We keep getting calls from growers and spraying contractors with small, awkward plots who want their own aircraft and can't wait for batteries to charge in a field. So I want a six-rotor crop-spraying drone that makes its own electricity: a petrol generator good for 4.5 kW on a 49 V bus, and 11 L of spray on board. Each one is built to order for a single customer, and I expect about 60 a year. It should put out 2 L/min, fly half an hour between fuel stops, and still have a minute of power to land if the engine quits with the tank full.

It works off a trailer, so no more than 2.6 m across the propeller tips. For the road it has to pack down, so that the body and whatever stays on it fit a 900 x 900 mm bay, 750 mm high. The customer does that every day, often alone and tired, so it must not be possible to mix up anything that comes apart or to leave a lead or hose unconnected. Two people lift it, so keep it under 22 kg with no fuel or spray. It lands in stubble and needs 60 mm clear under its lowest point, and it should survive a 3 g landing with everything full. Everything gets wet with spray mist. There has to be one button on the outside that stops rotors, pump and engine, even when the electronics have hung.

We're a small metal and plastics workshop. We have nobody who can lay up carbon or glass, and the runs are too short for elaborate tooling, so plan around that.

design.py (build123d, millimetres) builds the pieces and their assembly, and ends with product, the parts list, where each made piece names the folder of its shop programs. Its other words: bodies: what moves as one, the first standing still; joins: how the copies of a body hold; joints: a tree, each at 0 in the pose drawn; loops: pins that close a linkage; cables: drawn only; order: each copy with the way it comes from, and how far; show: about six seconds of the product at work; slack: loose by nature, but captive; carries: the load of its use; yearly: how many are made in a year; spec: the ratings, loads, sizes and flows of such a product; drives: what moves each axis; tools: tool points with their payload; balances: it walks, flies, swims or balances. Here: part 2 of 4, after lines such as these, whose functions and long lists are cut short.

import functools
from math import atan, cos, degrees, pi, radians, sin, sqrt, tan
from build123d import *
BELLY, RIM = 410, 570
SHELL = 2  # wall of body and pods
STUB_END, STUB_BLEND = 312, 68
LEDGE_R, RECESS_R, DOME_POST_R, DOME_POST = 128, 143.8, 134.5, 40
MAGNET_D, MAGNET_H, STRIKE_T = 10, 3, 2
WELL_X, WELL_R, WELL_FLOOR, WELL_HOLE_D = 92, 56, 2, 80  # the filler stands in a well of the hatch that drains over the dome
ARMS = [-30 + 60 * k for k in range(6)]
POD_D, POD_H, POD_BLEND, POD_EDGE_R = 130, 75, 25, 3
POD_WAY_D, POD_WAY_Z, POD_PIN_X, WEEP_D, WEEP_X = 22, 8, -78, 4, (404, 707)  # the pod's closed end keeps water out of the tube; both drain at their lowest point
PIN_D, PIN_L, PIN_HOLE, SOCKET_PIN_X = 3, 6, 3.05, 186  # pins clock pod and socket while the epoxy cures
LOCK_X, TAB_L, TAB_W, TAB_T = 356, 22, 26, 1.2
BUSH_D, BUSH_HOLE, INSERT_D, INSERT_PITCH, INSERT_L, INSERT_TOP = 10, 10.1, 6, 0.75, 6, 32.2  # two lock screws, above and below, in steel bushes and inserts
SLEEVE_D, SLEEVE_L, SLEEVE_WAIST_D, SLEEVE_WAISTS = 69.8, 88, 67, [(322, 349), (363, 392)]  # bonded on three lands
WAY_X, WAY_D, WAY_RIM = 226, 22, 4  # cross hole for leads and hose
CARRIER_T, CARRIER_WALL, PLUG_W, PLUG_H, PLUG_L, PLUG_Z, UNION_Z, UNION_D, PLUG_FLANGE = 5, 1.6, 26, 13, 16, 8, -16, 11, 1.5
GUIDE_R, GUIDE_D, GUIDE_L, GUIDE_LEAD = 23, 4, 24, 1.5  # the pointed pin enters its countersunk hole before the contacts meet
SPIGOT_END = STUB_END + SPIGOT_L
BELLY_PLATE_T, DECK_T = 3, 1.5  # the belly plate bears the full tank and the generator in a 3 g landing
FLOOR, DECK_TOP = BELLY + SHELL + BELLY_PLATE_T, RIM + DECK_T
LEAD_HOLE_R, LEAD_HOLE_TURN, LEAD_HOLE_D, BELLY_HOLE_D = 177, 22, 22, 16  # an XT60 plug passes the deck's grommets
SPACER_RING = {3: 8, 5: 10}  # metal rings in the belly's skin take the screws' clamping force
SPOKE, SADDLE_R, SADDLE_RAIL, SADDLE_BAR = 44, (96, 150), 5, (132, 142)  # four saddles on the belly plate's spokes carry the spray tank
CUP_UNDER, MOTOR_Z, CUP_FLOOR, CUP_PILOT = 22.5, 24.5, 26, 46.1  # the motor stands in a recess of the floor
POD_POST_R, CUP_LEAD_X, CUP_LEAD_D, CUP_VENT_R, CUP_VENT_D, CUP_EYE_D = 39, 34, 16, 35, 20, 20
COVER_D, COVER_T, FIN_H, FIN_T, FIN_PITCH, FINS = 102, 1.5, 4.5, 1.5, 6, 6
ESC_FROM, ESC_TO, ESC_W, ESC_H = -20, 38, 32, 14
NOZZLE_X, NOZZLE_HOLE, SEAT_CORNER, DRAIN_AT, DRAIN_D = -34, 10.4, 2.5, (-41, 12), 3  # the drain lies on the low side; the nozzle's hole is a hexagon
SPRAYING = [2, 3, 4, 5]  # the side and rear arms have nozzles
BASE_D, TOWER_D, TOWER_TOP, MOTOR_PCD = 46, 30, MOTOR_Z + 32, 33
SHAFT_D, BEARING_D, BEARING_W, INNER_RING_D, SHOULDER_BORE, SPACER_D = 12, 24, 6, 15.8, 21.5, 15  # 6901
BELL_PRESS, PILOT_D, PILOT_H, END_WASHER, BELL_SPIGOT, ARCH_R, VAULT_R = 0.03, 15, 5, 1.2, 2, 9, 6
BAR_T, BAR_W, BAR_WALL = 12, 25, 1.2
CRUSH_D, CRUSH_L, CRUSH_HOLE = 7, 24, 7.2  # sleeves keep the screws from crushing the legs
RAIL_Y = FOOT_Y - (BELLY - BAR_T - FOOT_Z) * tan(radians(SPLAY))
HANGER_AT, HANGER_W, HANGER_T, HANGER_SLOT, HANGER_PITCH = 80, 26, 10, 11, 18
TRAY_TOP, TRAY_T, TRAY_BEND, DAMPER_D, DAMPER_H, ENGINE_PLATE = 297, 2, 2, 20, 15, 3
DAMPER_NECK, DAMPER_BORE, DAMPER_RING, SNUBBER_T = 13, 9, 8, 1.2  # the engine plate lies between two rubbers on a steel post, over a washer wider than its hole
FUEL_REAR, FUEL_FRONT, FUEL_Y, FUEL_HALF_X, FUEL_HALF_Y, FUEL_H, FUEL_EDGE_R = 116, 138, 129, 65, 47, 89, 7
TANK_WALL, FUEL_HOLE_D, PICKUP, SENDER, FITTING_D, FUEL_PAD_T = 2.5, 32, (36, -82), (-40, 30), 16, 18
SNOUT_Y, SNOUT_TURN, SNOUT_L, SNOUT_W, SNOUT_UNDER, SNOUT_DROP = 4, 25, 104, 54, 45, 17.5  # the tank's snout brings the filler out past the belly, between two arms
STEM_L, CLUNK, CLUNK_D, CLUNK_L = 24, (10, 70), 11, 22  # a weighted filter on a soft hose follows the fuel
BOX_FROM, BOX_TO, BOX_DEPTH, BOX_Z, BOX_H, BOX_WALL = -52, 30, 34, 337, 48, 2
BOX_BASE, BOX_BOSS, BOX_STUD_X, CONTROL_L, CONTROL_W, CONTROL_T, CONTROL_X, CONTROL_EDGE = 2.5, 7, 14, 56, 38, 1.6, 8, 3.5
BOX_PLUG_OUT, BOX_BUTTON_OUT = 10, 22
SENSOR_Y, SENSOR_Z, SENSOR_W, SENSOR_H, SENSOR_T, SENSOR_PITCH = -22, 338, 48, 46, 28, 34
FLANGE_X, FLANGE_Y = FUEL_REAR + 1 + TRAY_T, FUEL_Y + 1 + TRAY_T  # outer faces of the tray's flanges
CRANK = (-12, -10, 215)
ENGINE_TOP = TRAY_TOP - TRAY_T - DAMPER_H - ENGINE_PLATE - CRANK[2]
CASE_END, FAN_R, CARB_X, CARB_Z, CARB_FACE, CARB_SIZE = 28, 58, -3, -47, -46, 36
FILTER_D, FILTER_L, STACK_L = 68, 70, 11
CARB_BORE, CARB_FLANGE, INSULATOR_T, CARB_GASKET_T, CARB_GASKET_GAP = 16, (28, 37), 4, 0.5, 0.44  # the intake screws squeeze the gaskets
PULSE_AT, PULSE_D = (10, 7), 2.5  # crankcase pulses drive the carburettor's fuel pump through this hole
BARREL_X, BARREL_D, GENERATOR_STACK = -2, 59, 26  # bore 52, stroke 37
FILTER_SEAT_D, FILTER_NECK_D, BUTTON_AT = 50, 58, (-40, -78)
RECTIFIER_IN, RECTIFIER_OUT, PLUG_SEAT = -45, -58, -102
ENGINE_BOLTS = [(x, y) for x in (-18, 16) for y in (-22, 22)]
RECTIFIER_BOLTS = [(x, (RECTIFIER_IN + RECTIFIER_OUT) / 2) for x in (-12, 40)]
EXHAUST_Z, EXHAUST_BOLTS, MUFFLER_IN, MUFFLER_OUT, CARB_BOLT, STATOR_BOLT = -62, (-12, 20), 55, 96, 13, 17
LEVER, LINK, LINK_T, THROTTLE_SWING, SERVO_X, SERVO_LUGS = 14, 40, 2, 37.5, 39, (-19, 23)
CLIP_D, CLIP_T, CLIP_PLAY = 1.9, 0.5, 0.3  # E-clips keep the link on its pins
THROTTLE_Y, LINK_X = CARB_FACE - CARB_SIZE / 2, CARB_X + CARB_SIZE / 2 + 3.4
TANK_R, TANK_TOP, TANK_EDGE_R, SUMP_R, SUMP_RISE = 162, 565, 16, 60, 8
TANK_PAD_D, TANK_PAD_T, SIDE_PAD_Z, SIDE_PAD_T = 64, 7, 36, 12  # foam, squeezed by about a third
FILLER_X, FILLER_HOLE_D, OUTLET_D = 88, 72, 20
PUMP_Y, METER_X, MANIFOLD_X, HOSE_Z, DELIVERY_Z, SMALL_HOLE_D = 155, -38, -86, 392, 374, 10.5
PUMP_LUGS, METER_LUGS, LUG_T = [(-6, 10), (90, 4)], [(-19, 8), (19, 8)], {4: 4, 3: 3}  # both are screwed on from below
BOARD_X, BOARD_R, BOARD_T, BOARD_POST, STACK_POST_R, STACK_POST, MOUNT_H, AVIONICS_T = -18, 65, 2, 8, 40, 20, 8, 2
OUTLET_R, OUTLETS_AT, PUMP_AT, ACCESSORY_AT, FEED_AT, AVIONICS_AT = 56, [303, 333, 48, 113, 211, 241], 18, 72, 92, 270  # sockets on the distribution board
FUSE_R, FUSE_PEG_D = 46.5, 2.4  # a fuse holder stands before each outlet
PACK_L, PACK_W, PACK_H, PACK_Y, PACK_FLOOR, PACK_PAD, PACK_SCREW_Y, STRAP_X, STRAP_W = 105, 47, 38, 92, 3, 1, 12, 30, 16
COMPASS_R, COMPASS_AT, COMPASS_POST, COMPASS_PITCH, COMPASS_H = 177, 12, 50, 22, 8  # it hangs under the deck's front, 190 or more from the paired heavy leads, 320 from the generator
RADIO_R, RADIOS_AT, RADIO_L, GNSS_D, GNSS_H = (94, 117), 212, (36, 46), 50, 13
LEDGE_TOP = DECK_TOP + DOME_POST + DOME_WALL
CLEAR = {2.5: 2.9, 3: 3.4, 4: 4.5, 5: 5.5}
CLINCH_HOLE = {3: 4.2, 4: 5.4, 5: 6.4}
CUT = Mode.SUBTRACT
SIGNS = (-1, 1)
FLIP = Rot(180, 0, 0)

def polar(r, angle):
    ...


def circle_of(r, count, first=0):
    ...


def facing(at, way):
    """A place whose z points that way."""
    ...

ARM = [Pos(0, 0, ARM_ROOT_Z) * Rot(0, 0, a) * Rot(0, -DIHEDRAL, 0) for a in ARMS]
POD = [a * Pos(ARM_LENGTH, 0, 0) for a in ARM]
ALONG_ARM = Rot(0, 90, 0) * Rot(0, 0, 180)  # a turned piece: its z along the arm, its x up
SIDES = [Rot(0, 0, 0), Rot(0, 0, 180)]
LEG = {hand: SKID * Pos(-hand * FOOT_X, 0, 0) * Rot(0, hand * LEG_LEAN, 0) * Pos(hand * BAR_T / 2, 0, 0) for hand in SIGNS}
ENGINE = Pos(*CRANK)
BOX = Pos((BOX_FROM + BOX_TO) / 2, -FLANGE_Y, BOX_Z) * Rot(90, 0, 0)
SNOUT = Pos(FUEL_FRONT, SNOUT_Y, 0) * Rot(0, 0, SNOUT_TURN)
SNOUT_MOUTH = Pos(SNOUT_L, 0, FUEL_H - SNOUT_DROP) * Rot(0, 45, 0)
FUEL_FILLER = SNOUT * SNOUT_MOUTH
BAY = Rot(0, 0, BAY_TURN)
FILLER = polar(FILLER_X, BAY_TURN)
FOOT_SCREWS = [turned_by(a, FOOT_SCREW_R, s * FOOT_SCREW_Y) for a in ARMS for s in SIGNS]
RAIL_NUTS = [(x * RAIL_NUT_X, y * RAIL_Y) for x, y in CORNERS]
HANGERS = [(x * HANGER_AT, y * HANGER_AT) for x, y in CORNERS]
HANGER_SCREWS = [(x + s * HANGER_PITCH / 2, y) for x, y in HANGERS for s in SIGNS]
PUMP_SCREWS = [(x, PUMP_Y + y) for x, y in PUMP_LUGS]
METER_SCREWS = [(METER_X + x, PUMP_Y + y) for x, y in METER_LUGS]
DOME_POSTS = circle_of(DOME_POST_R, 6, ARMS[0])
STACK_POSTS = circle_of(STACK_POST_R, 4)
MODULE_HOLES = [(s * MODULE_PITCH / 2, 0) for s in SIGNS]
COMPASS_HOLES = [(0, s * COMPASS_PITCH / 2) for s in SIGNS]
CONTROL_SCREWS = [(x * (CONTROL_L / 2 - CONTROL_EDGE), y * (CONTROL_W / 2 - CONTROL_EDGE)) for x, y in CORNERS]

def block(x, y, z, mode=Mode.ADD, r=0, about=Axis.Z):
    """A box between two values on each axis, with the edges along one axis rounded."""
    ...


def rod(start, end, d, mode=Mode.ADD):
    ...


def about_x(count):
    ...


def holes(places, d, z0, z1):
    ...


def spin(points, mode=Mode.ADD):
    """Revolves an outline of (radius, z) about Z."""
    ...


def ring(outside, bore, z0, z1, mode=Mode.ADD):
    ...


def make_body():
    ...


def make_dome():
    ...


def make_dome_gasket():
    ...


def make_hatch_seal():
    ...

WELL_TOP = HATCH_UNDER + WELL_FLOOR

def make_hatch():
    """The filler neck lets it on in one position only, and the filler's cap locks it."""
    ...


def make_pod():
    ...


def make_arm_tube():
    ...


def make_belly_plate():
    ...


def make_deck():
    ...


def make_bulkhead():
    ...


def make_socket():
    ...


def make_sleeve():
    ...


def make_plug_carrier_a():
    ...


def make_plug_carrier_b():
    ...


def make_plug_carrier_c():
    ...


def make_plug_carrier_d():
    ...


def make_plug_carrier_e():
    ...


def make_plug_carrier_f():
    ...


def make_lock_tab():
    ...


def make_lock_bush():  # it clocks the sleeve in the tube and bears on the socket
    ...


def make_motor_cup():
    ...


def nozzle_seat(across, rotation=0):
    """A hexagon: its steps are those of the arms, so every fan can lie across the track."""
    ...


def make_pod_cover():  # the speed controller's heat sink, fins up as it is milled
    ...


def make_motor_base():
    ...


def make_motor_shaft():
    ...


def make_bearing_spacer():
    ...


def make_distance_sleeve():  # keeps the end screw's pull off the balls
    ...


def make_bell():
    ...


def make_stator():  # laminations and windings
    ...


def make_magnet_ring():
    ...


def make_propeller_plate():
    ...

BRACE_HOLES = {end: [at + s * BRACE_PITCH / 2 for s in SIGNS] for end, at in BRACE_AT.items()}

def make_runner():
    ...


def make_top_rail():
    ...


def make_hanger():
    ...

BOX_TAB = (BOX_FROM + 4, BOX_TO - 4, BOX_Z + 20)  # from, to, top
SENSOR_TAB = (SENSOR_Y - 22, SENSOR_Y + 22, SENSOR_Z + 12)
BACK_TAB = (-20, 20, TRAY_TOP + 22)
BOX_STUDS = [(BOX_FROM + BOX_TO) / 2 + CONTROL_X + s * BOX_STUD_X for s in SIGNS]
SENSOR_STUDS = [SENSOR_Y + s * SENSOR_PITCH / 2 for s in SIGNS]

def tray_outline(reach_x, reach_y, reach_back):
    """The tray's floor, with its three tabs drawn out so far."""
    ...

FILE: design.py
def make_tank_tray():
    """z = 0 is its underside."""
    outer, drop = TRAY_BEND + TRAY_T, TRAY_TOP - TRAY_T
    floor = tray_outline(FLANGE_X - outer, FLANGE_Y - outer, FLANGE_Y - outer)
    flanges = [(Plane.YZ.offset(BOX_TAB[0]), FLANGE_Y, BOX_TAB), (Plane.XZ.offset(-SENSOR_TAB[1]), FLANGE_X, SENSOR_TAB), (Plane((BACK_TAB[1], 0, 0), (0, -1, 0), (-1, 0, 0)), FLANGE_Y, BACK_TAB)]
    with BuildPart() as part:
        extrude(floor, amount=TRAY_T)
        for plane, face, (first, last, top) in flanges:
            with BuildSketch(plane):
                with Locations((outer - face, outer)):
                    Circle(outer)
                    Circle(TRAY_BEND, mode=CUT)
                    Rectangle(outer, outer, align=Align.MAX, mode=Mode.INTERSECT)
                with Locations((-face, outer)):
                    Rectangle(TRAY_T, top - drop - outer, align=Align.MIN)
            extrude(amount=last - first)
        for x in BOX_STUDS:
            rod((x, -FLANGE_Y, BOX_Z - drop), (x, TRAY_T - FLANGE_Y, BOX_Z - drop), 3, CUT)
        for y in SENSOR_STUDS:
            rod((-FLANGE_X, y, SENSOR_Z - drop), (TRAY_T - FLANGE_X, y, SENSOR_Z - drop), 3, CUT)
    return part.part


def make_engine_plate():
    with BuildPart() as part:
        with BuildSketch() as outline:
            with Locations((0, CRANK[1] - 3)):
                Rectangle(80, 114)
            for angle in 45, 135:
                SlotCenterToCenter(2 * sqrt(2) * HANGER_AT, DAMPER_D + 3, rotation=angle)
            fillet([v for v in outline.vertices() if max(abs(v.X), abs(v.Y)) < HANGER_AT - 5], 3)
            with Locations(CRANK[:2]):
                Circle(14, mode=CUT)
        extrude(amount=ENGINE_PLATE)
        holes(HANGERS, DAMPER_NECK, 0, ENGINE_PLATE)
        holes([(x + CRANK[0], y + CRANK[1]) for x, y in ENGINE_BOLTS], CLEAR[5], 0, ENGINE_PLATE)
        holes([(x + CRANK[0], y + CRANK[1]) for x, y in RECTIFIER_BOLTS], CLEAR[4], 0, ENGINE_PLATE)
    return part.part


def in_notches(part):
    return part.edges().filter_by(Axis.Z).filter_by(lambda e: abs(e.center().X) < HANGER_AT and abs(e.center().Y) < HANGER_AT)


def snout_root(part):
    room = Solid.make_box(FUEL_EDGE_R + 1, SNOUT_W + 12, FUEL_H, Plane((FUEL_FRONT - FUEL_EDGE_R - 0.5, SNOUT_Y - SNOUT_W / 2 - 6, SNOUT_UNDER / 2)))
    return part.edges().filter_by(lambda e: room.is_inside(e @ 0) and room.is_inside(e @ 1))


@functools.cache
def fuel_form(wall=0):
    with BuildPart() as snout:
        block((-35, SNOUT_L + FUEL_H), (wall - SNOUT_W / 2, SNOUT_W / 2 - wall), (0, FUEL_H - 1 - wall))
        split(bisect_by=Plane(SNOUT_MOUTH).offset(-wall), keep=Keep.BOTTOM)
        split(bisect_by=Plane(origin=(SNOUT_L, 0, SNOUT_UNDER), z_dir=(-0.03, 0, 1)).offset(wall), keep=Keep.TOP)  # its floor falls toward the tank
        fillet(snout.edges(), FUEL_EDGE_R - wall)
    with BuildPart() as part:
        block((wall - FUEL_REAR, FUEL_FRONT - wall), (wall - FUEL_HALF_Y, FUEL_HALF_Y - wall), (wall, FUEL_H - wall))
        block((wall - FUEL_HALF_X, FUEL_HALF_X - wall), (wall - FUEL_Y, FUEL_Y - wall), (wall, FUEL_H - wall))
        fillet(in_notches(part), 8 + wall)
        fillet(part.edges() - in_notches(part), FUEL_EDGE_R - wall)
        add(SNOUT * snout.part)
        fillet(snout_root(part), 3 + wall)
    return part.part


def make_fuel_tank():
    """3.4 L up to its filler."""
    with BuildPart() as part:
        add(fuel_form())
        add(fuel_form(TANK_WALL), mode=CUT)
        rod((FUEL_FILLER * Pos(0, 0, 1)).position, (FUEL_FILLER * Pos(0, 0, -5)).position, FUEL_HOLE_D, CUT)
        holes([PICKUP, SENDER], FITTING_D, FUEL_H - 5, FUEL_H + 1)
    return part.part


@functools.cache
def spray_form(wall=0):
    r, top, bottom = TANK_R - wall, TANK_TOP - wall, FLOOR + wall
    with BuildPart() as part:
        with BuildSketch(Plane.XZ) as section:
            Polygon((0, bottom), (SUMP_R, bottom), (r, bottom + SUMP_RISE * (r - SUMP_R) / (TANK_R - SUMP_R)), (r, top), (0, top), align=None)
            fillet([v for v in section.vertices() if v.X > SUMP_R + 1], TANK_EDGE_R - wall)
        revolve(axis=Axis.Z)
    return part.part


def make_spray_tank():  # 11 L, on the thrust axis, its floor falling to the outlet
    with BuildPart() as part:
        add(spray_form())
        add(spray_form(TANK_WALL), mode=CUT)
        holes([FILLER], FILLER_HOLE_D, TANK_TOP - 5, TANK_TOP + 1)
        holes([(0, 0)], OUTLET_D, FLOOR - 1, FLOOR + 5)
    return part.part


def make_tank_saddle():  # it straddles a spoke and keeps the tank's floor off the screws
    tank, half = Pos(0, 0, -FLOOR) * spray_form(), SPOKE / 2 + 0.3
    with BuildPart() as part:
        block(SADDLE_BAR, (-half, half), (0, TANK_EDGE_R))
        for s in SIGNS:
            block(SADDLE_R, sorted((s * (half - SADDLE_RAIL), s * half)), (0, TANK_EDGE_R))
            block((SADDLE_R[0], SADDLE_BAR[0]), sorted((s * half, s * (half + 1.6))), (1 - BELLY_PLATE_T, 2))
        add(tank, mode=CUT)
    return part.part


def make_tank_pad():
    with BuildPart() as part:
        with BuildSketch():
            Circle(TANK_PAD_D / 2)
        extrude(amount=TANK_PAD_T)
    return part.part


def make_side_pad():  # six of them centre the spray tank between the bulkheads
    with BuildPart() as part:
        with BuildSketch():
            RectangleRounded(9, 36, 2)
        extrude(amount=SIDE_PAD_T)
    return part.part


def make_fuel_pad():
    with BuildPart() as part:
        with BuildSketch():
            RectangleRounded(40, 16, 3)
        extrude(amount=FUEL_PAD_T)
    return part.part


# The control box: x along it, y up, z out from the tray's flange

BOX_L = BOX_TO - BOX_FROM
CATCHES = [(-BOX_L / 2 + 14, 1), (BOX_L / 2 - 14, -1)]


def make_box_base():
    half_l, half_h = BOX_L / 2 - BOX_WALL - 0.2, BOX_H / 2 - BOX_WALL - 0.2
    with BuildPart() as part:
        block((-half_l, half_l), (-half_h, half_h), (0, BOX_BASE), r=1)
        for x, s in CATCHES:  # springy arms whose barbs click into the cover
            with BuildSketch(Plane.YZ.offset(x - 4)):
                Polygon(*[(s * (half_h + y), z) for y, z in ((0, 0), (0, 18), (0.8, 18), (0, 22), (-1.4, 22), (-1.4, 0))[::s]], align=None)
            extrude(amount=8)
        for x, y in CONTROL_SCREWS:
            rod((x + CONTROL_X, y, 0), (x + CONTROL_X, y, BOX_BASE + BOX_BOSS), 5)
        holes([(x + CONTROL_X, y) for x, y in CONTROL_SCREWS], 1.7, 1, BOX_BASE + BOX_BOSS)
        holes([(CONTROL_X + s * BOX_STUD_X, 0) for s in SIGNS], CLEAR[3], 0, BOX_BASE)
    return part.part


def make_box_cover():
    with BuildPart() as part:
        block((-BOX_L / 2, BOX_L / 2), (-BOX_H / 2, BOX_H / 2), (0, BOX_DEPTH))
        fillet(part.edges().group_by(Axis.Z)[1] + part.edges().group_by(Axis.Z)[2], 1.5)
        block((BOX_WALL - BOX_L / 2, BOX_L / 2 - BOX_WALL), (BOX_WALL - BOX_H / 2, BOX_H / 2 - BOX_WALL), (0, BOX_DEPTH - BOX_WALL), CUT)
        for x, s in CATCHES:
            block((x - 4.3, x + 4.3), sorted((s * (BOX_H / 2 - 3), s * (BOX_H / 2 - 1.1))), (17.9, 22.3), CUT)
            block((x - 0.7, x + 0.7), sorted((s * (BOX_H / 2 - 12), s * (BOX_H / 2 - BOX_WALL))), (BOX_DEPTH - 3, BOX_DEPTH), CUT)  # a blade frees the catch here
        block((-BOX_L / 2, -BOX_L / 2 + 3), (-10.1, 10.1), (BOX_PLUG_OUT - 3.6, BOX_PLUG_OUT + 3.6), CUT)
        rod((-BOX_L / 2, 0, BOX_BUTTON_OUT), (-BOX_L / 2 + 3, 0, BOX_BUTTON_OUT), 8.2, CUT)
    return part.part


def make_control_board():
    with BuildPart() as part:
        block((-CONTROL_L / 2, CONTROL_L / 2), (-CONTROL_W / 2, CONTROL_W / 2), (0, CONTROL_T))
        holes(CONTROL_SCREWS, 2.2, 0, CONTROL_T)
    return part.part


def carb_flange(thickness):
    with BuildPart() as part:
        with BuildSketch():
            RectangleRounded(*CARB_FLANGE, 5)
            Circle(CARB_BORE / 2, mode=CUT)
        extrude(amount=thickness)
        holes([(0, s * CARB_BOLT) for s in SIGNS], CLEAR[4], 0, thickness)
        holes([PULSE_AT], PULSE_D, 0, thickness)
    return part.part


def make_insulator():  # keeps the cylinder's heat from the carburettor
    return carb_flange(INSULATOR_T)


def make_throttle_link():
    with BuildPart() as part:
        with BuildSketch():
            SlotCenterToCenter(LINK, 7)
        extrude(amount=LINK_T)
        holes([(s * LINK / 2, 0) for s in SIGNS], 2.7, 0, LINK_T)
    return part.part


# Avionics

def make_distribution_board():
    with BuildPart() as part:
        with BuildSketch():
            Circle(BOARD_R)
        extrude(amount=BOARD_T)
        holes(STACK_POSTS, 3.2, 0, BOARD_T)
        holes([polar(FUSE_R, angle) for angle in OUTLETS_AT], FUSE_PEG_D, 0, BOARD_T)
    return part.part


def make_avionics_tray():
    with BuildPart() as part:
        with BuildSketch():
            RectangleRounded(STACK_POST_R * sqrt(2) + 14, STACK_POST_R * sqrt(2) + 14, 7, rotation=45)
            Circle(12, mode=CUT)
        extrude(amount=AVIONICS_T)
        holes(STACK_POSTS, CLEAR[3], 0, AVIONICS_T)
    return part.part


def make_battery_tray():
    half_l, half_w = PACK_L / 2 + 0.4, PACK_W / 2 + 0.4
    with BuildPart() as part:
        block((-half_l - 1.6, half_l + 1.6), (-half_w - 1.6, half_w + 1.6), (0, PACK_FLOOR + 9), r=2)
        block((-half_l, half_l), (-half_w, half_w), (PACK_FLOOR, PACK_H), CUT)
        with GridLocations(2 * STRAP_X, PACK_W + 10, 2, 2):
            block((-STRAP_W / 2 - 1, STRAP_W / 2 + 1), (-5, 5), (0, PACK_H), CUT)
        with GridLocations(2 * STRAP_X, 0, 2, 1):
            block((-16, 16), (-14, 14), (0, PACK_FLOOR), CUT, 4)
        with Locations(*[(0, s * PACK_SCREW_Y) for s in SIGNS]):
            add(countersink(3, PACK_FLOOR), mode=CUT)
    return part.part


def make_pack_pad():
    with BuildPart() as part:
        with BuildSketch():
            RectangleRounded(PACK_L, PACK_W, 2)
        extrude(amount=PACK_PAD)
    return part.part


def countersink(m, top):
    """The room of an ISO 10642 screw whose head lies 0.2 under z = top."""
    with BuildPart() as part:
        spin([(0, 0), (CLEAR[m] / 2, 0), (CLEAR[m] / 2, top - 0.2 - 1.12 * m + CLEAR[m] / 2), (1.12 * m + 0.2, top), (0, top)])
    return part.part


# Standard parts

def screw(kind, m, length):
    """ISO 4762 ("cap"), ISO 7380 ("button"), ISO 10642 ("sunk") or a pan-head tapping screw."""
    d, h = {"cap": (1.5 * m + 1 if m > 2.5 else 4.5, m), "button": (1.9 * m, 0.55 * m), "sunk": (2.24 * m, 0), "tapping": (1.9 * m, 0.8 * m)}[kind]
    head = {"cap": [(m / 2, 0), (d / 2, 0), (d / 2, 0.9 * h), (d / 2 - 0.1 * h, h)], "sunk": [(m / 2, -0.62 * m), (d / 2, 0)]}.get(kind, [(m / 2, 0), (d / 2, 0), (d / 2, 0.15 * h), (0.44 * d, 0.45 * h), (0.4 * m, h)])
    with BuildPart() as part:
        spin([(0, -length), (0.39 * m, -length), (m / 2, 0.12 * m - length), *head, (0, h)])
        with BuildSketch(Plane.XY.offset(h)):
            RegularPolygon((0.4 if kind == "cap" else 0.31) * m, 6, major_radius=False)
        extrude(amount=-0.35 * m, mode=CUT)
    return part.part


def plain_ring(outside, bore, height):
    with BuildPart() as part:
        ring(outside, bore, 0, height)
    return part.part


def hexagon(across, z0, z1):
    with BuildSketch(Plane.XY.offset(z0)) as section:
        RegularPolygon(across / 2, 6, major_radius=False)
    extrude(section.sketch, amount=z1 - z0)


def post(length, m=3, across=5.5, stud=5, depth=6.5):
    """A hexagonal spacer: a stud below, a thread above."""
    with BuildPart() as part:
        hexagon(across, 0, length)
        rod((0, 0, -stud), (0, 0, 0), m)
        holes([(0, 0)], m, length - depth, length)
    return part.part


def make_damper():
    """The upper half of a two-piece mount; its neck centres the engine plate."""
    r, neck, bore = DAMPER_D / 2, DAMPER_NECK / 2, DAMPER_BORE / 2
    with BuildPart() as part:
        spin([(bore, -ENGINE_PLATE), (neck, -ENGINE_PLATE), (neck, 0), (r, 0), (r, DAMPER_H / 5), (0.84 * r, DAMPER_H / 2), (r, 0.8 * DAMPER_H), (r, DAMPER_H), (bore, DAMPER_H)])
    return part.part


def make_guide_pin():
    with BuildPart() as part:
        spin([(0, 0), (0.5, 0), (GUIDE_D / 2, 2.6), (GUIDE_D / 2, GUIDE_L), (0, GUIDE_L)])
    return part.part


def bobbin(d, height, m, stud, depth):
    """A waisted rubber mount: a stud below, a thread above."""
    with BuildPart() as part:
        spin([(0, -stud), (m / 2, -stud), (m / 2, 0), (d / 2, 0), (d / 2, height / 5), (0.42 * d, height / 2), (d / 2, 0.8 * height), (d / 2, height), (m / 2, height), (m / 2, height - depth), (0, height - depth)])
    return part.part


def grommet(hole, panel, wall=2):
    """Its head lies under z = 0; the tapered lip is pushed through the panel."""
    r = hole / 2
    with BuildPart() as part:
        spin([(r - wall, -1.5), (r + 2, -1.5), (r + 2, 0), (r, 0), (r, panel), (r + 0.9, panel), (r - 0.4, panel + 1.5), (r - wall, panel + 1.5)])
    return part.part


def make_tank_grommet():
    r, groove = FITTING_D / 2, TANK_WALL + 0.3
    with BuildPart() as part:
        spin([(r - 2, 1.5), (r - 2, -groove - 2), (r - 0.5, -groove - 2), (r + 0.8, -groove), (r + 0.1, -groove), (r + 0.1, 0), (r + 2, 0), (r + 2, 1.5)])
    return part.part


def clinch_nut(m, d, height):
    with BuildPart() as part:
        spin([(m / 2, -0.9), (CLINCH_HOLE[m] / 2, -0.9), (CLINCH_HOLE[m] / 2, 0), (d / 2, 0), (d / 2, height), (m / 2, height)])
    return part.part


def nut(m, across, height, collar=0):
    """A hexagon nut; a lock nut has a collar with its nylon ring."""
    with BuildPart() as part:
        hexagon(across, 0, height)
        if collar:
            spin([(0, height), (0.47 * across, height), (0.4 * across, height + collar), (0, height + collar)])
        holes([(0, 0)], m, 0, height + collar)
    return part.part


def plain_rod(d, length):
    with BuildPart() as part:
        rod((0, 0, 0), (0, 0, length), d)
    return part.part


def make_link_clip():
    with BuildPart() as part:
        ring(4.5, CLIP_D, 0, CLIP_T)
        block((0, 3), (-CLIP_D / 2, CLIP_D / 2), (0, CLIP_T), CUT)
    return part.part


def make_strike_disc():
    with BuildPart() as part:
        rod((0, 0, 0), (0, 0, STRIKE_T), MAGNET_D)
        add(countersink(3, STRIKE_T), mode=CUT)
    return part.part


def cable_tie(width, length):
    """Drawn tight round a bundle of that section."""
    with BuildPart() as part:
        block((-width / 2 - 1.4, width / 2 + 1.4), (-length / 2 - 1.4, length / 2 + 1.4), (0, 4.8), r=width / 2 + 1)
        block((-3, 3), (length / 2, length / 2 + 6), (0, 6))
        block((-width / 2, width / 2), (-length / 2, length / 2), (0, 6), CUT, width / 2 - 0.4)
    return part.part


def make_o_ring():
    with BuildPart() as part:
        Torus((62 + 1.5) / 2, 0.75)
    return part.part


# Bought units

def casing(length, width, height, r=2):
    with BuildPart() as part:
        block((-length / 2, length / 2), (-width / 2, width / 2), (0, height), r=r)
        chamfer(part.edges().group_by(Axis.Z)[-1], 0.8)
    return part.part


def module(size):
    """A potted unit with two holes for its screws."""
    with BuildPart() as part:
        add(casing(*size))
        holes(MODULE_HOLES, CLEAR[3], 0, size[2])
    return part.part


def make_compass():
    """z = 0 is its top."""
    with BuildPart() as part:
        block((-9, 9), (-COMPASS_PITCH / 2 - 4, COMPASS_PITCH / 2 + 4), (-COMPASS_H, 0), r=3)
        holes(COMPASS_HOLES, 3, -6.5, 0)
    return part.part


def arm_connector(pins):
    """Keyed, with two power and two signal contacts, which float 0.5 in the housing; z = 0 is the mating face, and the flange behind it bears on the carrier."""
    back = 1 if pins else -1
    with BuildPart() as part:
        block((-PLUG_H / 2, PLUG_H / 2), (-PLUG_W / 2, PLUG_W / 2), sorted((0, back * PLUG_L)), r=1.5)
        block((-PLUG_H / 2 - 1.5, PLUG_H / 2 + 1.5), (-PLUG_W / 2 - 1.5, PLUG_W / 2 + 1.5), sorted((0, back * PLUG_FLANGE)), r=3)
        for x, y, d in (0, -7, 4.5), (0, 7, 4.5), (4, 1.5, 1.2), (4, -1.5, 1.2):
            rod((x, y, 0), (x, y, -10 if pins else -11), d, Mode.ADD if pins else CUT)
    return part.part


def hose_coupling(stem):
    """It mates as the arm goes home, and its stem floats 0.5; z = 0 is the mating face."""
    r, flange = UNION_D / 2, UNION_D / 2 + 1.5
    with BuildPart() as part:
        if stem:
            spin([(2, -11), (2.5, -11), (3, -10), (3, 0), (flange, 0), (flange, PLUG_FLANGE), (r, PLUG_FLANGE), (r, 17), (r - 1, 18), (2, 18)])
        else:
            spin([(2, -18), (r - 1, -18), (r, -17), (r, -PLUG_FLANGE), (flange, -PLUG_FLANGE), (flange, 0), (4, 0), (3.05, -1.5), (3.05, -12), (2, -12)])
    return part.part


NOZZLE_END, TIP_FLATS = -6, 5


def make_nozzle_body():
    """Its hexagon sits in the cover, and two flats in its end hold the tip."""
    seat = nozzle_seat(NOZZLE_HOLE - 0.2)
    with BuildPart() as part:
        spin([(0, NOZZLE_END), (5, NOZZLE_END), (5, 0), (8, 0), (8, 14), (2.5, 14), (2.5, 22), (0, 22)])
        extrude(seat, amount=0.2 - COVER_T)
        block([s * (TIP_FLATS / 2 + 0.05) for s in SIGNS], (-3.3, 3.3), (NOZZLE_END, NOZZLE_END + 2), CUT, 1.5)
        holes([(0, 0)], 3, NOZZLE_END, 22)
    return part.part


def make_nozzle_tip():
    """The fan lies along y."""
    with BuildPart() as part:
        spin([(0, -2.6), (3.2, -2.6), (3.2, -1), (4.4, -1), (4.4, 0), (0, 0)])
        block((-TIP_FLATS / 2, TIP_FLATS / 2), (-3.25, 3.25), (0, 1.8), r=1.5)
        holes([(0, 0)], 3, -1.8, 2)
        block((-0.4, 0.4), (-2.5, 2.5), (-3, -1), CUT)
    return part.part


def make_nozzle_cap():
    depth = -NOZZLE_END - COVER_T + 1
    with BuildPart() as part:
        hexagon(14, -depth - 1.2, 0)
        holes([(0, 0)], 10, -depth, 0)
        holes([(0, 0)], 6.6, -depth - 2, 0)
    return part.part


def make_blanking_plug():
    with BuildPart() as part:
        spin([(0, -3), (7, -3), (7, -COVER_T), (NOZZLE_HOLE / 2, -COVER_T), (NOZZLE_HOLE / 2, 0), (6, 0), (4.5, 2.5), (0, 2.5)])
    return part.part


def make_flight_controller():
    with BuildPart() as part:
        block((-34, 34), (-22, 22), (0, 11), r=4)
        block((-19, 19), (-19, 19), (11, 16), r=4)
        with GridLocations(54, 13, 2, 3):
            block((-2.2, 2.2), (-5, 5), (7, 11), CUT)
    return part.part


def make_gnss_receiver():
    with BuildPart() as part:
        rod((0, 0, 0), (0, 0, GNSS_H), GNSS_D)
        fillet(part.edges().sort_by(Axis.Z)[-1], 3)
    return part.part


def make_battery_strap():
    with BuildPart() as part:
        block((-STRAP_W / 2, STRAP_W / 2), (-PACK_W / 2 - 1.2, PACK_W / 2 + 1.2), (-1.2, PACK_FLOOR + PACK_PAD + PACK_H + 1.2), r=1.2, about=Axis.X)
        block((-STRAP_W, STRAP_W), (-PACK_W / 2, PACK_W / 2), (0, PACK_FLOOR + PACK_PAD + PACK_H), CUT)
    return part.part


def make_tank_strap():
    """Round the fuel tank's far lobe and the tray's tab under it."""
    with BuildPart() as part:
        for grown, mode in (1.2, Mode.ADD), (0, CUT):
            block((-FUEL_HALF_X - grown, FUEL_HALF_X + grown), (-STRAP_W / 2, STRAP_W / 2), (-TRAY_T - grown, FUEL_H + grown), mode, FUEL_EDGE_R + grown, Axis.Y)
    return part.part

def filler_neck(hole, height):
    """A spin-weld fitting; z = 0 is the tank's skin."""
    r = hole / 2
    with BuildPart() as part:
        spin([(r - 2.5, -TANK_WALL), (r - 0.2, -TANK_WALL), (r - 0.2, 0), (r + 4, 0), (r + 4, 2), (r + 2, 2), (r + 2, height), (r - 2.5, height)])
    return part.part


def filler_cap(hole, height):
    r = hole / 2
    with BuildPart() as part:
        spin([(r + 2, height - 13), (r + 6, height - 13), (r + 6, height + 2), (r + 5, height + 3), (0.5, height + 3), (0.5, height), (r + 2, height)])
        with PolarLocations(r + 7, 16):
            rod((0, 0, height - 11), (0, 0, height + 3), 4, CUT)
    return part.part


def make_filler_basket():
    """It hangs in the neck by its rim, under the cap."""
    r = FILLER_HOLE_D / 2 - 3
    with BuildPart() as part:
        spin([(0, -90), (r - 3, -90), (r, 0), (r + 4.5, 0), (r + 4.5, BASKET_RIM), (r - 1, BASKET_RIM), (r - 4, -89), (0, -89)])
        with PolarLocations(0, 12):  # slots for the mesh
            block((r - 6, r + 1), (-5, 5), (-86, -30), CUT)
    return part.part


def make_tank_outlet():
    """A spin-weld elbow; z = 0 is the tank's skin."""
    drop = HOSE_Z - FLOOR
    with BuildPart() as part:
        spin([(0, drop - 4.5), (6, drop - 4.5), (6, -2), (13, -2), (13, 0), (OUTLET_D / 2 - 0.2, 0), (OUTLET_D / 2 - 0.2, TANK_WALL), (0, TANK_WALL)])
        rod((0, 0, drop), (0, 13, drop), 7)
        rod((0, 0, drop), (0, 0, TANK_WALL), 6, CUT)
        rod((0, 0, drop), (0, 13, drop), 5, CUT)
    return part.part


def lugs(places, m, middle):
    """Feet that run out from x = middle to their screws."""
    for x, y in places:
        block(sorted((middle, x + (m + 1) * (1 if x > middle else -1))), (y - m - 1, y + m + 1), (-LUG_T[m], 0), r=2)
    holes(places, CLEAR[m], -LUG_T[m], 0)


def make_spray_pump():
    """z = 0 is the belly."""
    with BuildPart() as part:
        block((0, 34), (-19, 19), (-45, -3), r=6, about=Axis.X)
        rod((34, 0, -24), (84, 0, -24), 37)
        block((10, 72), (-12, 12), (-11, 0), r=3)
        rod((12, 0, HOSE_Z - BELLY), (12, -24, HOSE_Z - BELLY), 7)
        rod((0, 0, DELIVERY_Z - BELLY), (-6, 0, DELIVERY_Z - BELLY), 7)
        lugs(PUMP_LUGS, 4, 40)
    return part.part


def make_flow_meter():
    with BuildPart() as part:
        block((-14, 14), (-11, 11), (DELIVERY_Z - BELLY - 8, 0), r=4)
        rod((-19, 0, DELIVERY_Z - BELLY), (19, 0, DELIVERY_Z - BELLY), 7)
        rod((-19, 0, DELIVERY_Z - BELLY), (19, 0, DELIVERY_Z - BELLY), 4, CUT)
        lugs(METER_LUGS, 3, 0)
    return part.part


MANIFOLD = Pos(MANIFOLD_X, PUMP_Y, FLOOR) * Rot(0, 0, 119)
PORTS = [(-35, 40), (35, 40), (45, 30), (45, 20)]  # way and height of its four outlets
MANIFOLD_SHANK, MANIFOLD_INLET = 11, 16


def make_hose_manifold():
    with BuildPart() as part:
        spin([(0, -MANIFOLD_INLET), (3.5, -MANIFOLD_INLET), (3.5, -MANIFOLD_SHANK), (5, -MANIFOLD_SHANK), (5, 0), (9, 0), (9, 48), (0, 48)])
        for way, z in PORTS:
            rod((0, 0, z), (*polar(14, way), z), 5)
            rod((0, 0, z), (*polar(14, way), z), 3, CUT)
        rod((0, 0, -MANIFOLD_INLET), (0, 0, 45), 5, CUT)
    return part.part


FITTING_Z, FITTING_R = TRAY_TOP + FUEL_H + 1.5, FITTING_D / 2 - 1.7  # the shanks squeeze their grommets
PICKUP_AT = Pos(*PICKUP, FITTING_Z) * Rot(0, 0, -25)


def make_fuel_pickup():
    with BuildPart() as part:
        spin([(0, -STEM_L), (2.5, -STEM_L), (2.5, -9), (FITTING_R - 1, -9), (FITTING_R, -7), (FITTING_R, 0), (10, 0), (10, 8), (0, 8)])
        for s in SIGNS:
            rod((0, 3 * s, 5), (14, 3 * s, 5), 4)
            rod((-1, 3 * s, 5), (14, 3 * s, 5), 2.6, CUT)
        rod((0, 0, -STEM_L), (0, 0, 4), 2.6, CUT)  # feed
        block((-1.5, 1.5), (-4.5, 1.4), (3, 6.6), CUT)
        rod((3, 3, -10), (3, 3, 5), 2, CUT)  # return
    return part.part


def make_fuel_clunk():
    """The hose enters at z = 0."""
    r = CLUNK_D / 2
    with BuildPart() as part:
        spin([(1.3, 0), (2.2, 0), (2.2, -6), (r, -7), (r, 1 - CLUNK_L), (r - 1, -CLUNK_L), (0, -CLUNK_L), (0, 3 - CLUNK_L), (1.3, 3 - CLUNK_L)])
    return part.part


def make_level_sender():
    with BuildPart() as part:
        spin([(0, 4 - FUEL_H), (4, 4 - FUEL_H), (4, -9), (FITTING_R, -7), (FITTING_R, 0), (11, 0), (11, 7), (0, 7)])
    return part.part


def make_current_sensor():
    with BuildPart() as part:
        block((-SENSOR_T, 0), (-SENSOR_W / 2, SENSOR_W / 2), (-SENSOR_H / 2, SENSOR_H / 2), r=3, about=Axis.X)
        for y in SENSOR_STUDS:
            rod((0, y - SENSOR_Y, 0), (-SENSOR_T, y - SENSOR_Y, 0), CLEAR[3], CUT)
    return part.part


def make_box_plug():
    with BuildPart() as part:
        block((-7, 8), (-10, 10), (-3.5, 3.5))
        block((-1.5, 0), (-12, 12), (-4.5, 4.5))
    return part.part


def make_stop_button():
    with BuildPart() as part:
        spin([(0, -14), (4, -14), (4, 0), (5, 0), (5, 1.2), (3.2, 1.2), (3, 2.5), (0, 2.5)])
    return part.part


def bullet_plug(nose, bore, pin=0):
    """A bullet contact in its sleeve; the lead enters at z = 0."""
    with BuildPart() as part:
        spin([(0, 0), (4, 0), (6.5, -9), (6.5, -20), (5.8, -21), (5.8, -25), (nose / 2, -26), (nose / 2, -37.5), (nose / 2 - 0.5, -38), (bore / 2, -38), (bore / 2, -25), (0, -25)])
        if pin:
            spin([(0, -25), (pin / 2, -25), (pin / 2, -35), (pin / 2 - 1, -36), (0, -36)])
    return part.part


def make_engine():
    with BuildPart() as part:
        rod((-32, 0, 0), (CASE_END, 0, 0), 72)
        block((-26, 24), (-30, 30), (20, ENGINE_TOP), r=6)
        rod((-58, 0, 0), (-32, 0, 0), 2 * FAN_R)
        with Locations(facing((-58, 0, 0), (-1, 0, 0))):
            Cone(FAN_R, 44, 12, align=(Align.CENTER, Align.CENTER, Align.MIN))
            Cone(26, 20, 22, align=(Align.CENTER, Align.CENTER, Align.MIN))
        block((-63, -30), (-35, 35), (-93, -30), r=9, about=Axis.X)  # cowl
        block((-33, 22), (-39.5, -33), (-95, -25))
        rod((BARREL_X, 0, -15), (BARREL_X, 0, PLUG_SEAT), BARREL_D)
        with Locations(*[(0, 0, -47 - 7 * k) for k in range(8)]):
            block((-33, 40), (-38, 48), (-2, 0), r=8)
        block([CARB_X + s * CARB_FLANGE[0] / 2 for s in SIGNS], (INLET_FACE, -15), [CARB_Z + s * CARB_FLANGE[1] / 2 for s in SIGNS], r=5, about=Axis.Y)
        block((EXHAUST_BOLTS[0] - 6, EXHAUST_BOLTS[1] + 6), (15, MUFFLER_IN), (EXHAUST_Z - 10.5, EXHAUST_Z + 10.5), r=5, about=Axis.Y)
        rod((-55, 0, 0), (-35, 0, 0), 2 * FAN_R - 8, CUT)
        block((-51, -40), (-FAN_R - 1, -40), (-33, 33), CUT)  # the flywheel shows here
        rod((-57, 0, 0), (CASE_END, 0, 0), 12.06, CUT)
        with about_x(18):  # air inlets
            rod((-72, 35, 0), (-54, 35, 0), 9, CUT)
        rod((CARB_X, INLET_FACE, CARB_Z), (CARB_X, -15, CARB_Z), CARB_BORE, CUT)
        rod((CARB_X + PULSE_AT[0], INLET_FACE, CARB_Z + PULSE_AT[1]), (CARB_X + PULSE_AT[0], -15, CARB_Z + PULSE_AT[1]), PULSE_D, CUT)
        rod((BUTTON_AT[0], -36, BUTTON_AT[1]), (BUTTON_AT[0], -27, BUTTON_AT[1]), 5, CUT)
        rod((4, MUFFLER_IN, EXHAUST_Z), (4, 15, EXHAUST_Z), 16, CUT)
        for m, start, end in ENGINE_THREADS:
            rod(start, end, m, CUT)
    return part.part


def make_decompression_button():
    with BuildPart() as part:
        spin([(0, -8), (2.5, -8), (2.5, 1), (5.5, 1), (5.5, 4), (4, 5.5), (0, 5.5)])
    return part.part


STATOR_BOLTS, INLET_FACE = circle_of(STATOR_BOLT, 4, 45), CARB_FACE + INSULATOR_T + 2 * CARB_GASKET_GAP
ENGINE_THREADS = [*[(5, (x, y, ENGINE_TOP), (x, y, ENGINE_TOP - 12)) for x, y in ENGINE_BOLTS], *[(4, (CASE_END, y, z), (CASE_END - 10, y, z)) for y, z in STATOR_BOLTS],
                  *[(4, (CARB_X, INLET_FACE, CARB_Z + s * CARB_BOLT), (CARB_X, INLET_FACE + 13, CARB_Z + s * CARB_BOLT)) for s in SIGNS],
                  *[(5, (x, MUFFLER_IN, EXHAUST_Z), (x, MUFFLER_IN - 12, EXHAUST_Z)) for x in EXHAUST_BOLTS], (10, (0, 0, PLUG_SEAT), (0, 0, PLUG_SEAT + 14))]
STATOR_END = CASE_END + GENERATOR_STACK + 10
ROTOR_SEAT, ROTOR_END, CRANK_END, GUARD_SCREW_X, GUARD_END, GUARD_D = STATOR_END - 4, STATOR_END + 9, STATOR_END + 20, 32, STATOR_END + 23, 88
GUARD_WAYS = [(0, y, z) for y, z in circle_of(1, 2, -20)]  # its two screws, clear of fins and rectifier


def on_guard(direction, depth=0):
    return tuple(Vector(GUARD_SCREW_X, 0, 0) + Vector(direction) * (GUARD_D / 2 - depth))


def make_crankshaft():
    with BuildPart() as part:
        rod((-56.8, 0, 0), (ROTOR_SEAT, 0, 0), 12)
        rod((-46, 0, 0), (-35.2, 0, 0), 2 * FAN_R - 11)
        rod((-54.8, 0, 0), (-46, 0, 0), 30)
        with about_x(12):  # fan blades
            block((-54, -46), (26, FAN_R - 6.5), (-0.8, 0.8))
        rod((ROTOR_SEAT, 0, 0), (ROTOR_END - 1, 0, 0), 10)
        block((ROTOR_SEAT, ROTOR_END), (-5, 5), (4, 6), CUT)  # a flat drives the generator
        rod((ROTOR_END - 1, 0, 0), (CRANK_END, 0, 0), 8)
    return part.part


def make_generator_stator():
    with BuildPart() as part:
        rod((CASE_END, 0, 0), (CASE_END + 7, 0, 0), GUARD_D - 4.1)
        rod((CASE_END, 0, 0), (STATOR_END, 0, 0), 44)
        with about_x(18):
            block((STATOR_END - 1 - GENERATOR_STACK, STATOR_END - 1), (21, 33), (-3.2, 3.2), r=2.5, about=Axis.Y)
        rod((CASE_END, 0, 0), (ROTOR_END, 0, 0), 17, CUT)
        for y, z in STATOR_BOLTS:
            rod((CASE_END, y, z), (ROTOR_END, y, z), CLEAR[4], CUT)
        for direction in GUARD_WAYS:
            rod(on_guard(direction), on_guard(direction, 9), 3, CUT)
    return part.part


def make_generator_rotor():
    with BuildPart() as part:
        rod((36, 0, 0), (ROTOR_END, 0, 0), 78)
        rod((36, 0, 0), (ROTOR_END - 3.5, 0, 0), 67.6, CUT)
        rod((ROTOR_SEAT, 0, 0), (ROTOR_END, 0, 0), 15)
        with about_x(8):
            rod((ROTOR_SEAT, 23, 0), (ROTOR_END, 23, 0), 13, CUT)
        rod((ROTOR_SEAT, 0, 0), (ROTOR_END, 0, 0), 10, CUT)
        block((ROTOR_SEAT, ROTOR_END), (-4, 4), (4, 5.5))
    return part.part


def make_generator_guard():
    with BuildPart() as part:
        rod((CASE_END + 1, 0, 0), (GUARD_END, 0, 0), GUARD_D)
        rod((CASE_END, 0, 0), (GUARD_END - 1.5, 0, 0), GUARD_D - 4, CUT)
        for r, count in (34, 20), (24, 14), (14, 8):
            with about_x(count):
                rod((GUARD_END - 2, r, 0), (GUARD_END, r, 0), 7, CUT)
        with about_x(24):
            block((40, GUARD_END - 11), (40, 45), (-2, 2), CUT)
        rod(*[on_guard(direction, -1) for direction in GUARD_WAYS], CLEAR[3], CUT)
    return part.part


RECTIFIER_THREADS = [*[(4, (x, y, ENGINE_TOP), (x, y, ENGINE_TOP - 10)) for x, y in RECTIFIER_BOLTS], *[(2.5, (SERVO_X, RECTIFIER_OUT, z), (SERVO_X, RECTIFIER_OUT + 8, z)) for z in SERVO_LUGS]]


def make_rectifier():
    with BuildPart() as part:
        block((-26, 70), (RECTIFIER_OUT, RECTIFIER_IN), (-25, ENGINE_TOP), r=4, about=Axis.Y)
        block((32, 70), (RECTIFIER_OUT, RECTIFIER_IN), (-50, 0), r=4, about=Axis.Y)
        with Locations(*[(-18 + 7 * k, RECTIFIER_OUT, 0) for k in range(12)]):  # cooling grooves
            block((-1.5, 1.5), (0, 2), (31, ENGINE_TOP - 13), CUT)
        for m, start, end in RECTIFIER_THREADS:
            rod(start, end, m, CUT)
    return part.part


def make_muffler():
    with BuildPart() as part:
        block((-22, 54), (MUFFLER_IN, MUFFLER_OUT), (-90, 10), r=10, about=Axis.Y)
        fillet(part.edges().group_by(Axis.Y)[-1], 6)
        rod((40, 76, -90), (40, 76, -104), 15)
        rod((40, 76, -70), (40, 76, -104), 13, CUT)
        rod((4, MUFFLER_IN, EXHAUST_Z), (4, 76, EXHAUST_Z), 16, CUT)
        for x in EXHAUST_BOLTS:
            rod((x, MUFFLER_IN, EXHAUST_Z), (x, MUFFLER_OUT, EXHAUST_Z), CLEAR[5], CUT)
    return part.part


def make_carburettor():
    half = CARB_SIZE / 2
    with BuildPart() as part:
        block((-half, half), (-half, half), (-half, half), r=4, about=Axis.Y)
        rod((-half - 3, 0, 0), (-half, 0, 0), 30)  # diaphragm cover
        rod((-half - 9, 0, 0), (-half, 0, 0), 13)  # primer
        for y, z in circle_of(11, 4, 45):
            rod((-half - 4.5, y, z), (-half, y, z), 4.5)
        block((-half - 6, -half + 2), (-half + 1, -half + 3), (10, half + 6))  # choke lever
        rod((0, -6, half), (0, -6, half + 6), 4)
        rod((6, -6, -half), (6, -6, -half - 4), 6)
        rod((6, -6, -half - 3), (13, -6, -half - 3), 4)
        rod((0, -half, 0), (0, half, 0), CARB_BORE, CUT)
        rod((PULSE_AT[0], half, PULSE_AT[1]), (PULSE_AT[0], half - 8, PULSE_AT[1]), PULSE_D, CUT)
        rod((-14, 0, 0), (half, 0, 0), 4.06, CUT)
        for s in SIGNS:
            rod((0, -half, s * CARB_BOLT), (0, half, s * CARB_BOLT), CLEAR[4], CUT)
    return part.part


def lever(x0, x1, link_face, side):
    """An arm toward -y with its pin, grooved for an E-clip on that side of the link."""
    groove = link_face + side * (CLIP_PLAY - 0.025)
    block((x0, x1), (-LEVER - 3, 3.5), (-3.5, 3.5), r=3, about=Axis.X)
    for start, end, d in ((x0 + x1) / 2, groove, 2.5), (groove, groove + side * (CLIP_T + 0.05), CLIP_D), (groove + side * (CLIP_T + 0.05), groove + side * 1.6, 2.5):
        rod((start, -LEVER, 0), (end, -LEVER, 0), d)


def make_throttle_shaft():
    link = LINK_X - CARB_X
    with BuildPart() as part:
        rod((-13.9, 0, 0), (link - 1, 0, 0), 4)
        with Locations(Rot(45, 0, 0)):
            Cylinder(7.8, 0.6)
        lever(CARB_SIZE / 2 + 0.1, link - 0.15, link + LINK_T, 1)
    return part.part


SERVO = ENGINE * Pos(LINK_X, THROTTLE_Y, CARB_Z + LINK)


def make_throttle_servo():
    middle, back, axis = SERVO_X - LINK_X, RECTIFIER_OUT - THROTTLE_Y, CARB_Z + LINK
    with BuildPart() as part:
        block((middle - 15, middle + 15), (-back, back), (-8, 26), r=1.5, about=Axis.X)
        block((middle - 4, middle + 4), (back - 2, back), (SERVO_LUGS[0] - axis - 4, SERVO_LUGS[1] - axis + 4), r=3, about=Axis.Y)
        for z in SERVO_LUGS:
            rod((middle, 0, z - axis), (middle, back, z - axis), CLEAR[2.5], CUT)
        rod((0, 0, 0), (14, 0, 0), 5.06, CUT)
    return part.part


def make_servo_horn():
    with BuildPart() as part:
        rod((LINK_T + 1, 0, 0), (13.9, 0, 0), 5)
        lever(LINK_T + 0.15, SERVO_X - LINK_X - 15.1, 0, -1)
    return part.part


def make_intake_stack():
    r = FILTER_SEAT_D / 2
    with BuildPart() as part:
        spin([(8, 0), (r + 2, 0), (r + 2, 2), (r, 2), (r, STACK_L + 1), (r + 1, STACK_L + 1), (r - 0.5, STACK_L + 5), (r - 2.5, STACK_L + 5), (r - 2.5, 4), (8, 4)])  # a bead behind the clamp
        holes([(0, s * CARB_BOLT) for s in SIGNS], CLEAR[4], 0, 4)
    return part.part


def make_filter_neck():
    with BuildPart() as part:
        spin([(FILTER_SEAT_D / 2 - 0.2, 2), (FILTER_NECK_D / 2, 2), (FILTER_NECK_D / 2, STACK_L - 1), (FILTER_D / 2 - 2, STACK_L - 1), (FILTER_D / 2 - 2, STACK_L + 1), (FILTER_SEAT_D / 2 - 0.2, STACK_L + 1)])
    return part.part


def make_filter_clamp():
    """Its worm lies on the far side."""
    r = FILTER_NECK_D / 2 - 0.3
    with BuildPart() as part:
        ring(2 * r + 1.2, 2 * r, 2.5, STACK_L - 1.5)
        block((r + 0.3, r + 7), (-7, 7), (2.5, STACK_L - 1.5), r=2, about=Axis.Y)
        rod((r + 3.6, -7, 6), (r + 3.6, -11, 6), 6)
    return part.part


def make_air_filter():
    bore = FILTER_SEAT_D / 2 + 1.5
    with BuildPart() as part:
        spin([(bore, STACK_L + 1), (FILTER_D / 2 - 1, STACK_L + 1), (FILTER_D / 2 + 1, STACK_L + 4), (FILTER_D / 2, STACK_L + FILTER_L), (bore, STACK_L + FILTER_L)])
    return part.part


def make_filter_cap():
    end = STACK_L + FILTER_L
    with BuildPart() as part:
        spin([(0, end), (FILTER_D / 2, end), (FILTER_D / 2, end + 1.5), (FILTER_D / 2 - 1.5, end + 3), (2, end + 3), (2, end + 2.4), (0, end + 2.4)])
    return part.part


def make_spark_plug():
    with BuildPart() as part:
        spin([(0, -30), (4.5, -30), (4.5, -8), (6, -8), (6, 0), (5, 0), (5, 12), (0, 12)])
        hexagon(16, -8, -2)
    return part.part


def make_plug_cap():
    with BuildPart() as part:
        spin([(0, -36), (5, -36), (7.5, -33), (7.5, -14), (4.35, -14), (4.35, -30), (0, -30)])
        rod((5, 0, -31), (20, 0, -31), 9)
    return part.part


SPARK = ENGINE * Pos(0, 0, PLUG_SEAT) * Rot(0, 0, 140)
PLUGS = [Pos(-180, 43, 207) * Rot(5, 0, 0), Pos(-140, -107, 241) * Rot(20, 0, 0), Pos(-170, 60, 220), Pos(-172, -44, 382) * FLIP]  # they hang on their leads
DECK_RADIOS = [BAY * Rot(0, 0, RADIOS_AT) * Pos(r, 0, DECK_TOP) * Rot(0, 0, -90) for r in RADIO_R]
PACKS = [BAY * Pos(0, side * PACK_Y, DECK_TOP) for side in SIGNS]
RAIL_FOOT_SCREWS = [p for p in FOOT_SCREWS if abs(abs(p[1]) - RAIL_Y) < 1]
PLAIN_FOOT_SCREWS = [p for p in FOOT_SCREWS if p not in RAIL_FOOT_SCREWS]
FUEL_NECK, SPRAY_NECK = Pos(0, 0, TRAY_TOP) * FUEL_FILLER, Pos(*FILLER, TANK_TOP)
FUEL_NECK_H, SPRAY_NECK_H, BASKET_RIM = 24, 66, 1
LEGS = [(SIDES[0], 1, "rear"), (SIDES[0], -1, "front"), (SIDES[1], 1, "front"), (SIDES[1], -1, "rear")]
BRACE_SEATS = [side * LEG[hand] * facing((0, BAR_W / 2 - BAR_WALL, z), (0, -1, 0)) for side, hand, end in LEGS for z in BRACE_HOLES[end]]
PLATE_Z = CRANK[2] + ENGINE_TOP
POD_POST = CUP_UNDER + POD_H / 2
CLUNK_AT = facing((*CLUNK, TRAY_TOP + TANK_WALL + CLUNK_D / 2 + 0.1), (-1, 0, 0))
LOCKS = [a * Pos(LOCK_X, 0, 0) * side for a in ARM for side in (Rot(0, 0, 0), FLIP)]
NOZZLES = [POD[k] * Pos(NOZZLE_X, 0, -POD_H / 2) * Rot(0, 0, -ARMS[k]) for k in SPRAYING]
CARRIERS = [[a * ALONG_ARM * Pos(0, 0, end - CARRIER_T) for end in (SPIGOT_END, STUB_END + SLEEVE_L)] for a in ARM]
INLET = ENGINE * Pos(CARB_X, INLET_FACE, CARB_Z) * Rot(90, 0, 0)
DAMPER_POST = DAMPER_H + ENGINE_PLATE + DAMPER_RING
BUTTON = BOX * facing((-BOX_L / 2, 0, BOX_BUTTON_OUT), (-1, 0, 0))

if __name__ == "__main__":
    tube, pod, socket, sleeve, bulkhead, lock_tab, lock_bush = make_arm_tube(), make_pod(), make_socket(), make_sleeve(), make_bulkhead(), make_lock_tab(), make_lock_bush()
    carrier_a, carrier_b, carrier_c = make_plug_carrier_a(), make_plug_carrier_b(), make_plug_carrier_c()
    carrier_d, carrier_e, carrier_f = make_plug_carrier_d(), make_plug_carrier_e(), make_plug_carrier_f()
    pin, insert, saddle, nozzle_cap, gasket = plain_rod(PIN_D, PIN_L), plain_ring(INSERT_D, 4, INSERT_L), make_tank_saddle(), make_nozzle_cap(), carb_flange(CARB_GASKET_T)
    frame_ring, hanger_ring, pump_nut, pod_grommet = plain_ring(SPACER_RING[5], 5.3, SHELL), plain_ring(SPACER_RING[3], 3.2, SHELL), clinch_nut(4, 7.9, 2), grommet(POD_WAY_D, SHELL)
    damper_post, damper_ring, snubber = post(DAMPER_POST, 5, 8, 10, 12), plain_ring(DAMPER_D, DAMPER_BORE, DAMPER_RING), plain_ring(DAMPER_D, 5.3, SNUBBER_T)
    cup, cover, base, shaft, spacer, bell = make_motor_cup(), make_pod_cover(), make_motor_base(), make_motor_shaft(), make_bearing_spacer(), make_bell()
    stator, magnet_ring, prop_plate, hanger = make_stator(), make_magnet_ring(), make_propeller_plate(), make_hanger()
    runner, rail = make_runner(), make_top_rail()
    outer_ring, inner_ring, end_washer = plain_ring(BEARING_D, INNER_RING_D + 0.1, BEARING_W), plain_ring(INNER_RING_D, SHAFT_D, BEARING_W), plain_ring(15, 5.3, END_WASHER)
    o_ring, magnet, strike, nozzle, tip, blank = make_o_ring(), plain_rod(MAGNET_D, MAGNET_H), make_strike_disc(), make_nozzle_body(), make_nozzle_tip(), make_blanking_plug()
    rail_nut, deck_nut, lock_nut, link_clip, guide_pin = clinch_nut(5, 8.7, 2), clinch_nut(3, 6.3, 1.5), nut(3, 5.5, 2.4, 1.6), make_link_clip(), make_guide_pin()
    hose_socket, hose_plug, distance_sleeve, side_pad, avionics_tray = hose_coupling(False), hose_coupling(True), make_distance_sleeve(), make_side_pad(), make_avionics_tray()
    receptacle, plug, esc, pack = arm_connector(False), arm_connector(True), casing(ESC_TO - ESC_FROM, ESC_W, ESC_H), casing(PACK_L, PACK_W, PACK_H)
    pod_post, dome_post, board_post, stack_post, compass_post = post(POD_POST), post(DOME_POST), post(BOARD_POST), post(STACK_POST), post(COMPASS_POST)
    damper, soft_mount, lead_grommet = make_damper(), bobbin(8, MOUNT_H, 3, 5, 4), grommet(LEAD_HOLE_D, DECK_T)
    battery_tray, pack_pad, strap, screw = make_battery_tray(), make_pack_pad(), make_battery_strap(), functools.cache(screw)
    crush_sleeve, cup_grommet, socket_grommet, tank_grommet = plain_ring(CRUSH_D, 4.3, CRUSH_L), grommet(CUP_LEAD_D, CUP_FLOOR - CUP_UNDER), grommet(WAY_D, WAY_RIM), make_tank_grommet()
    bearings = [p * Pos(0, 0, z) for p in POD for z in (MOTOR_Z, TOWER_TOP - BEARING_W)]
    assembly = Compound(children=[
        Pos() * make_body(),  # Body-1
        Pos() * make_dome(),  # Dome-1
        Pos(0, 0, RIM) * make_dome_gasket(),  # Dome gasket-1
        BAY * make_hatch(),  # Hatch-1
        Pos(0, 0, LEDGE_TOP) * make_hatch_seal(),  # Hatch seal-1
        Pos(*FILLER, WELL_TOP) * FLIP * grommet(WELL_HOLE_D, WELL_FLOOR, 2.3),  # Filler grommet-1
        *[Pos(x, y, LEDGE_TOP + STRIKE_T) * magnet for x, y in DOME_POSTS],  # Hatch magnet
        *[Pos(x, y, DECK_TOP) * dome_post for x, y in DOME_POSTS],  # Dome post
        *[Pos(x, y, LEDGE_TOP) * strike for x, y in DOME_POSTS],  # Strike disc
        *[Pos(x, y, LEDGE_TOP + STRIKE_T - 0.2) * screw("sunk", 3, 8) for x, y in DOME_POSTS],  # Dome screw
        Pos(0, 0, BELLY + SHELL) * make_belly_plate(),  # Belly plate-1
        *[Pos(x, y, FLOOR) * rail_nut for x, y in RAIL_NUTS],  # Rail nut
        *[Pos(x, y, FLOOR) * pump_nut for x, y in PUMP_SCREWS],  # Pump nut
        *[Pos(x, y, FLOOR) * deck_nut for x, y in METER_SCREWS],  # Meter nut
        *[Pos(x, y, BELLY) * frame_ring for x, y in FOOT_SCREWS + RAIL_NUTS],  # Belly spacer
        *[Pos(x, y, BELLY) * hanger_ring for x, y in HANGER_SCREWS],  # Hanger spacer
        *[Rot(0, 0, 45 + 90 * k) * Pos(0, 0, FLOOR) * saddle for k in range(4)],  # Tank saddle
        *[Rot(0, 0, a) * bulkhead for a in ARMS],  # Bulkhead
        *[Pos(x, y, BELLY) * FLIP * screw("button", 5, 12) for x, y in PLAIN_FOOT_SCREWS],  # Belly screw
        Pos(0, 0, RIM) * make_deck(),  # Deck-1
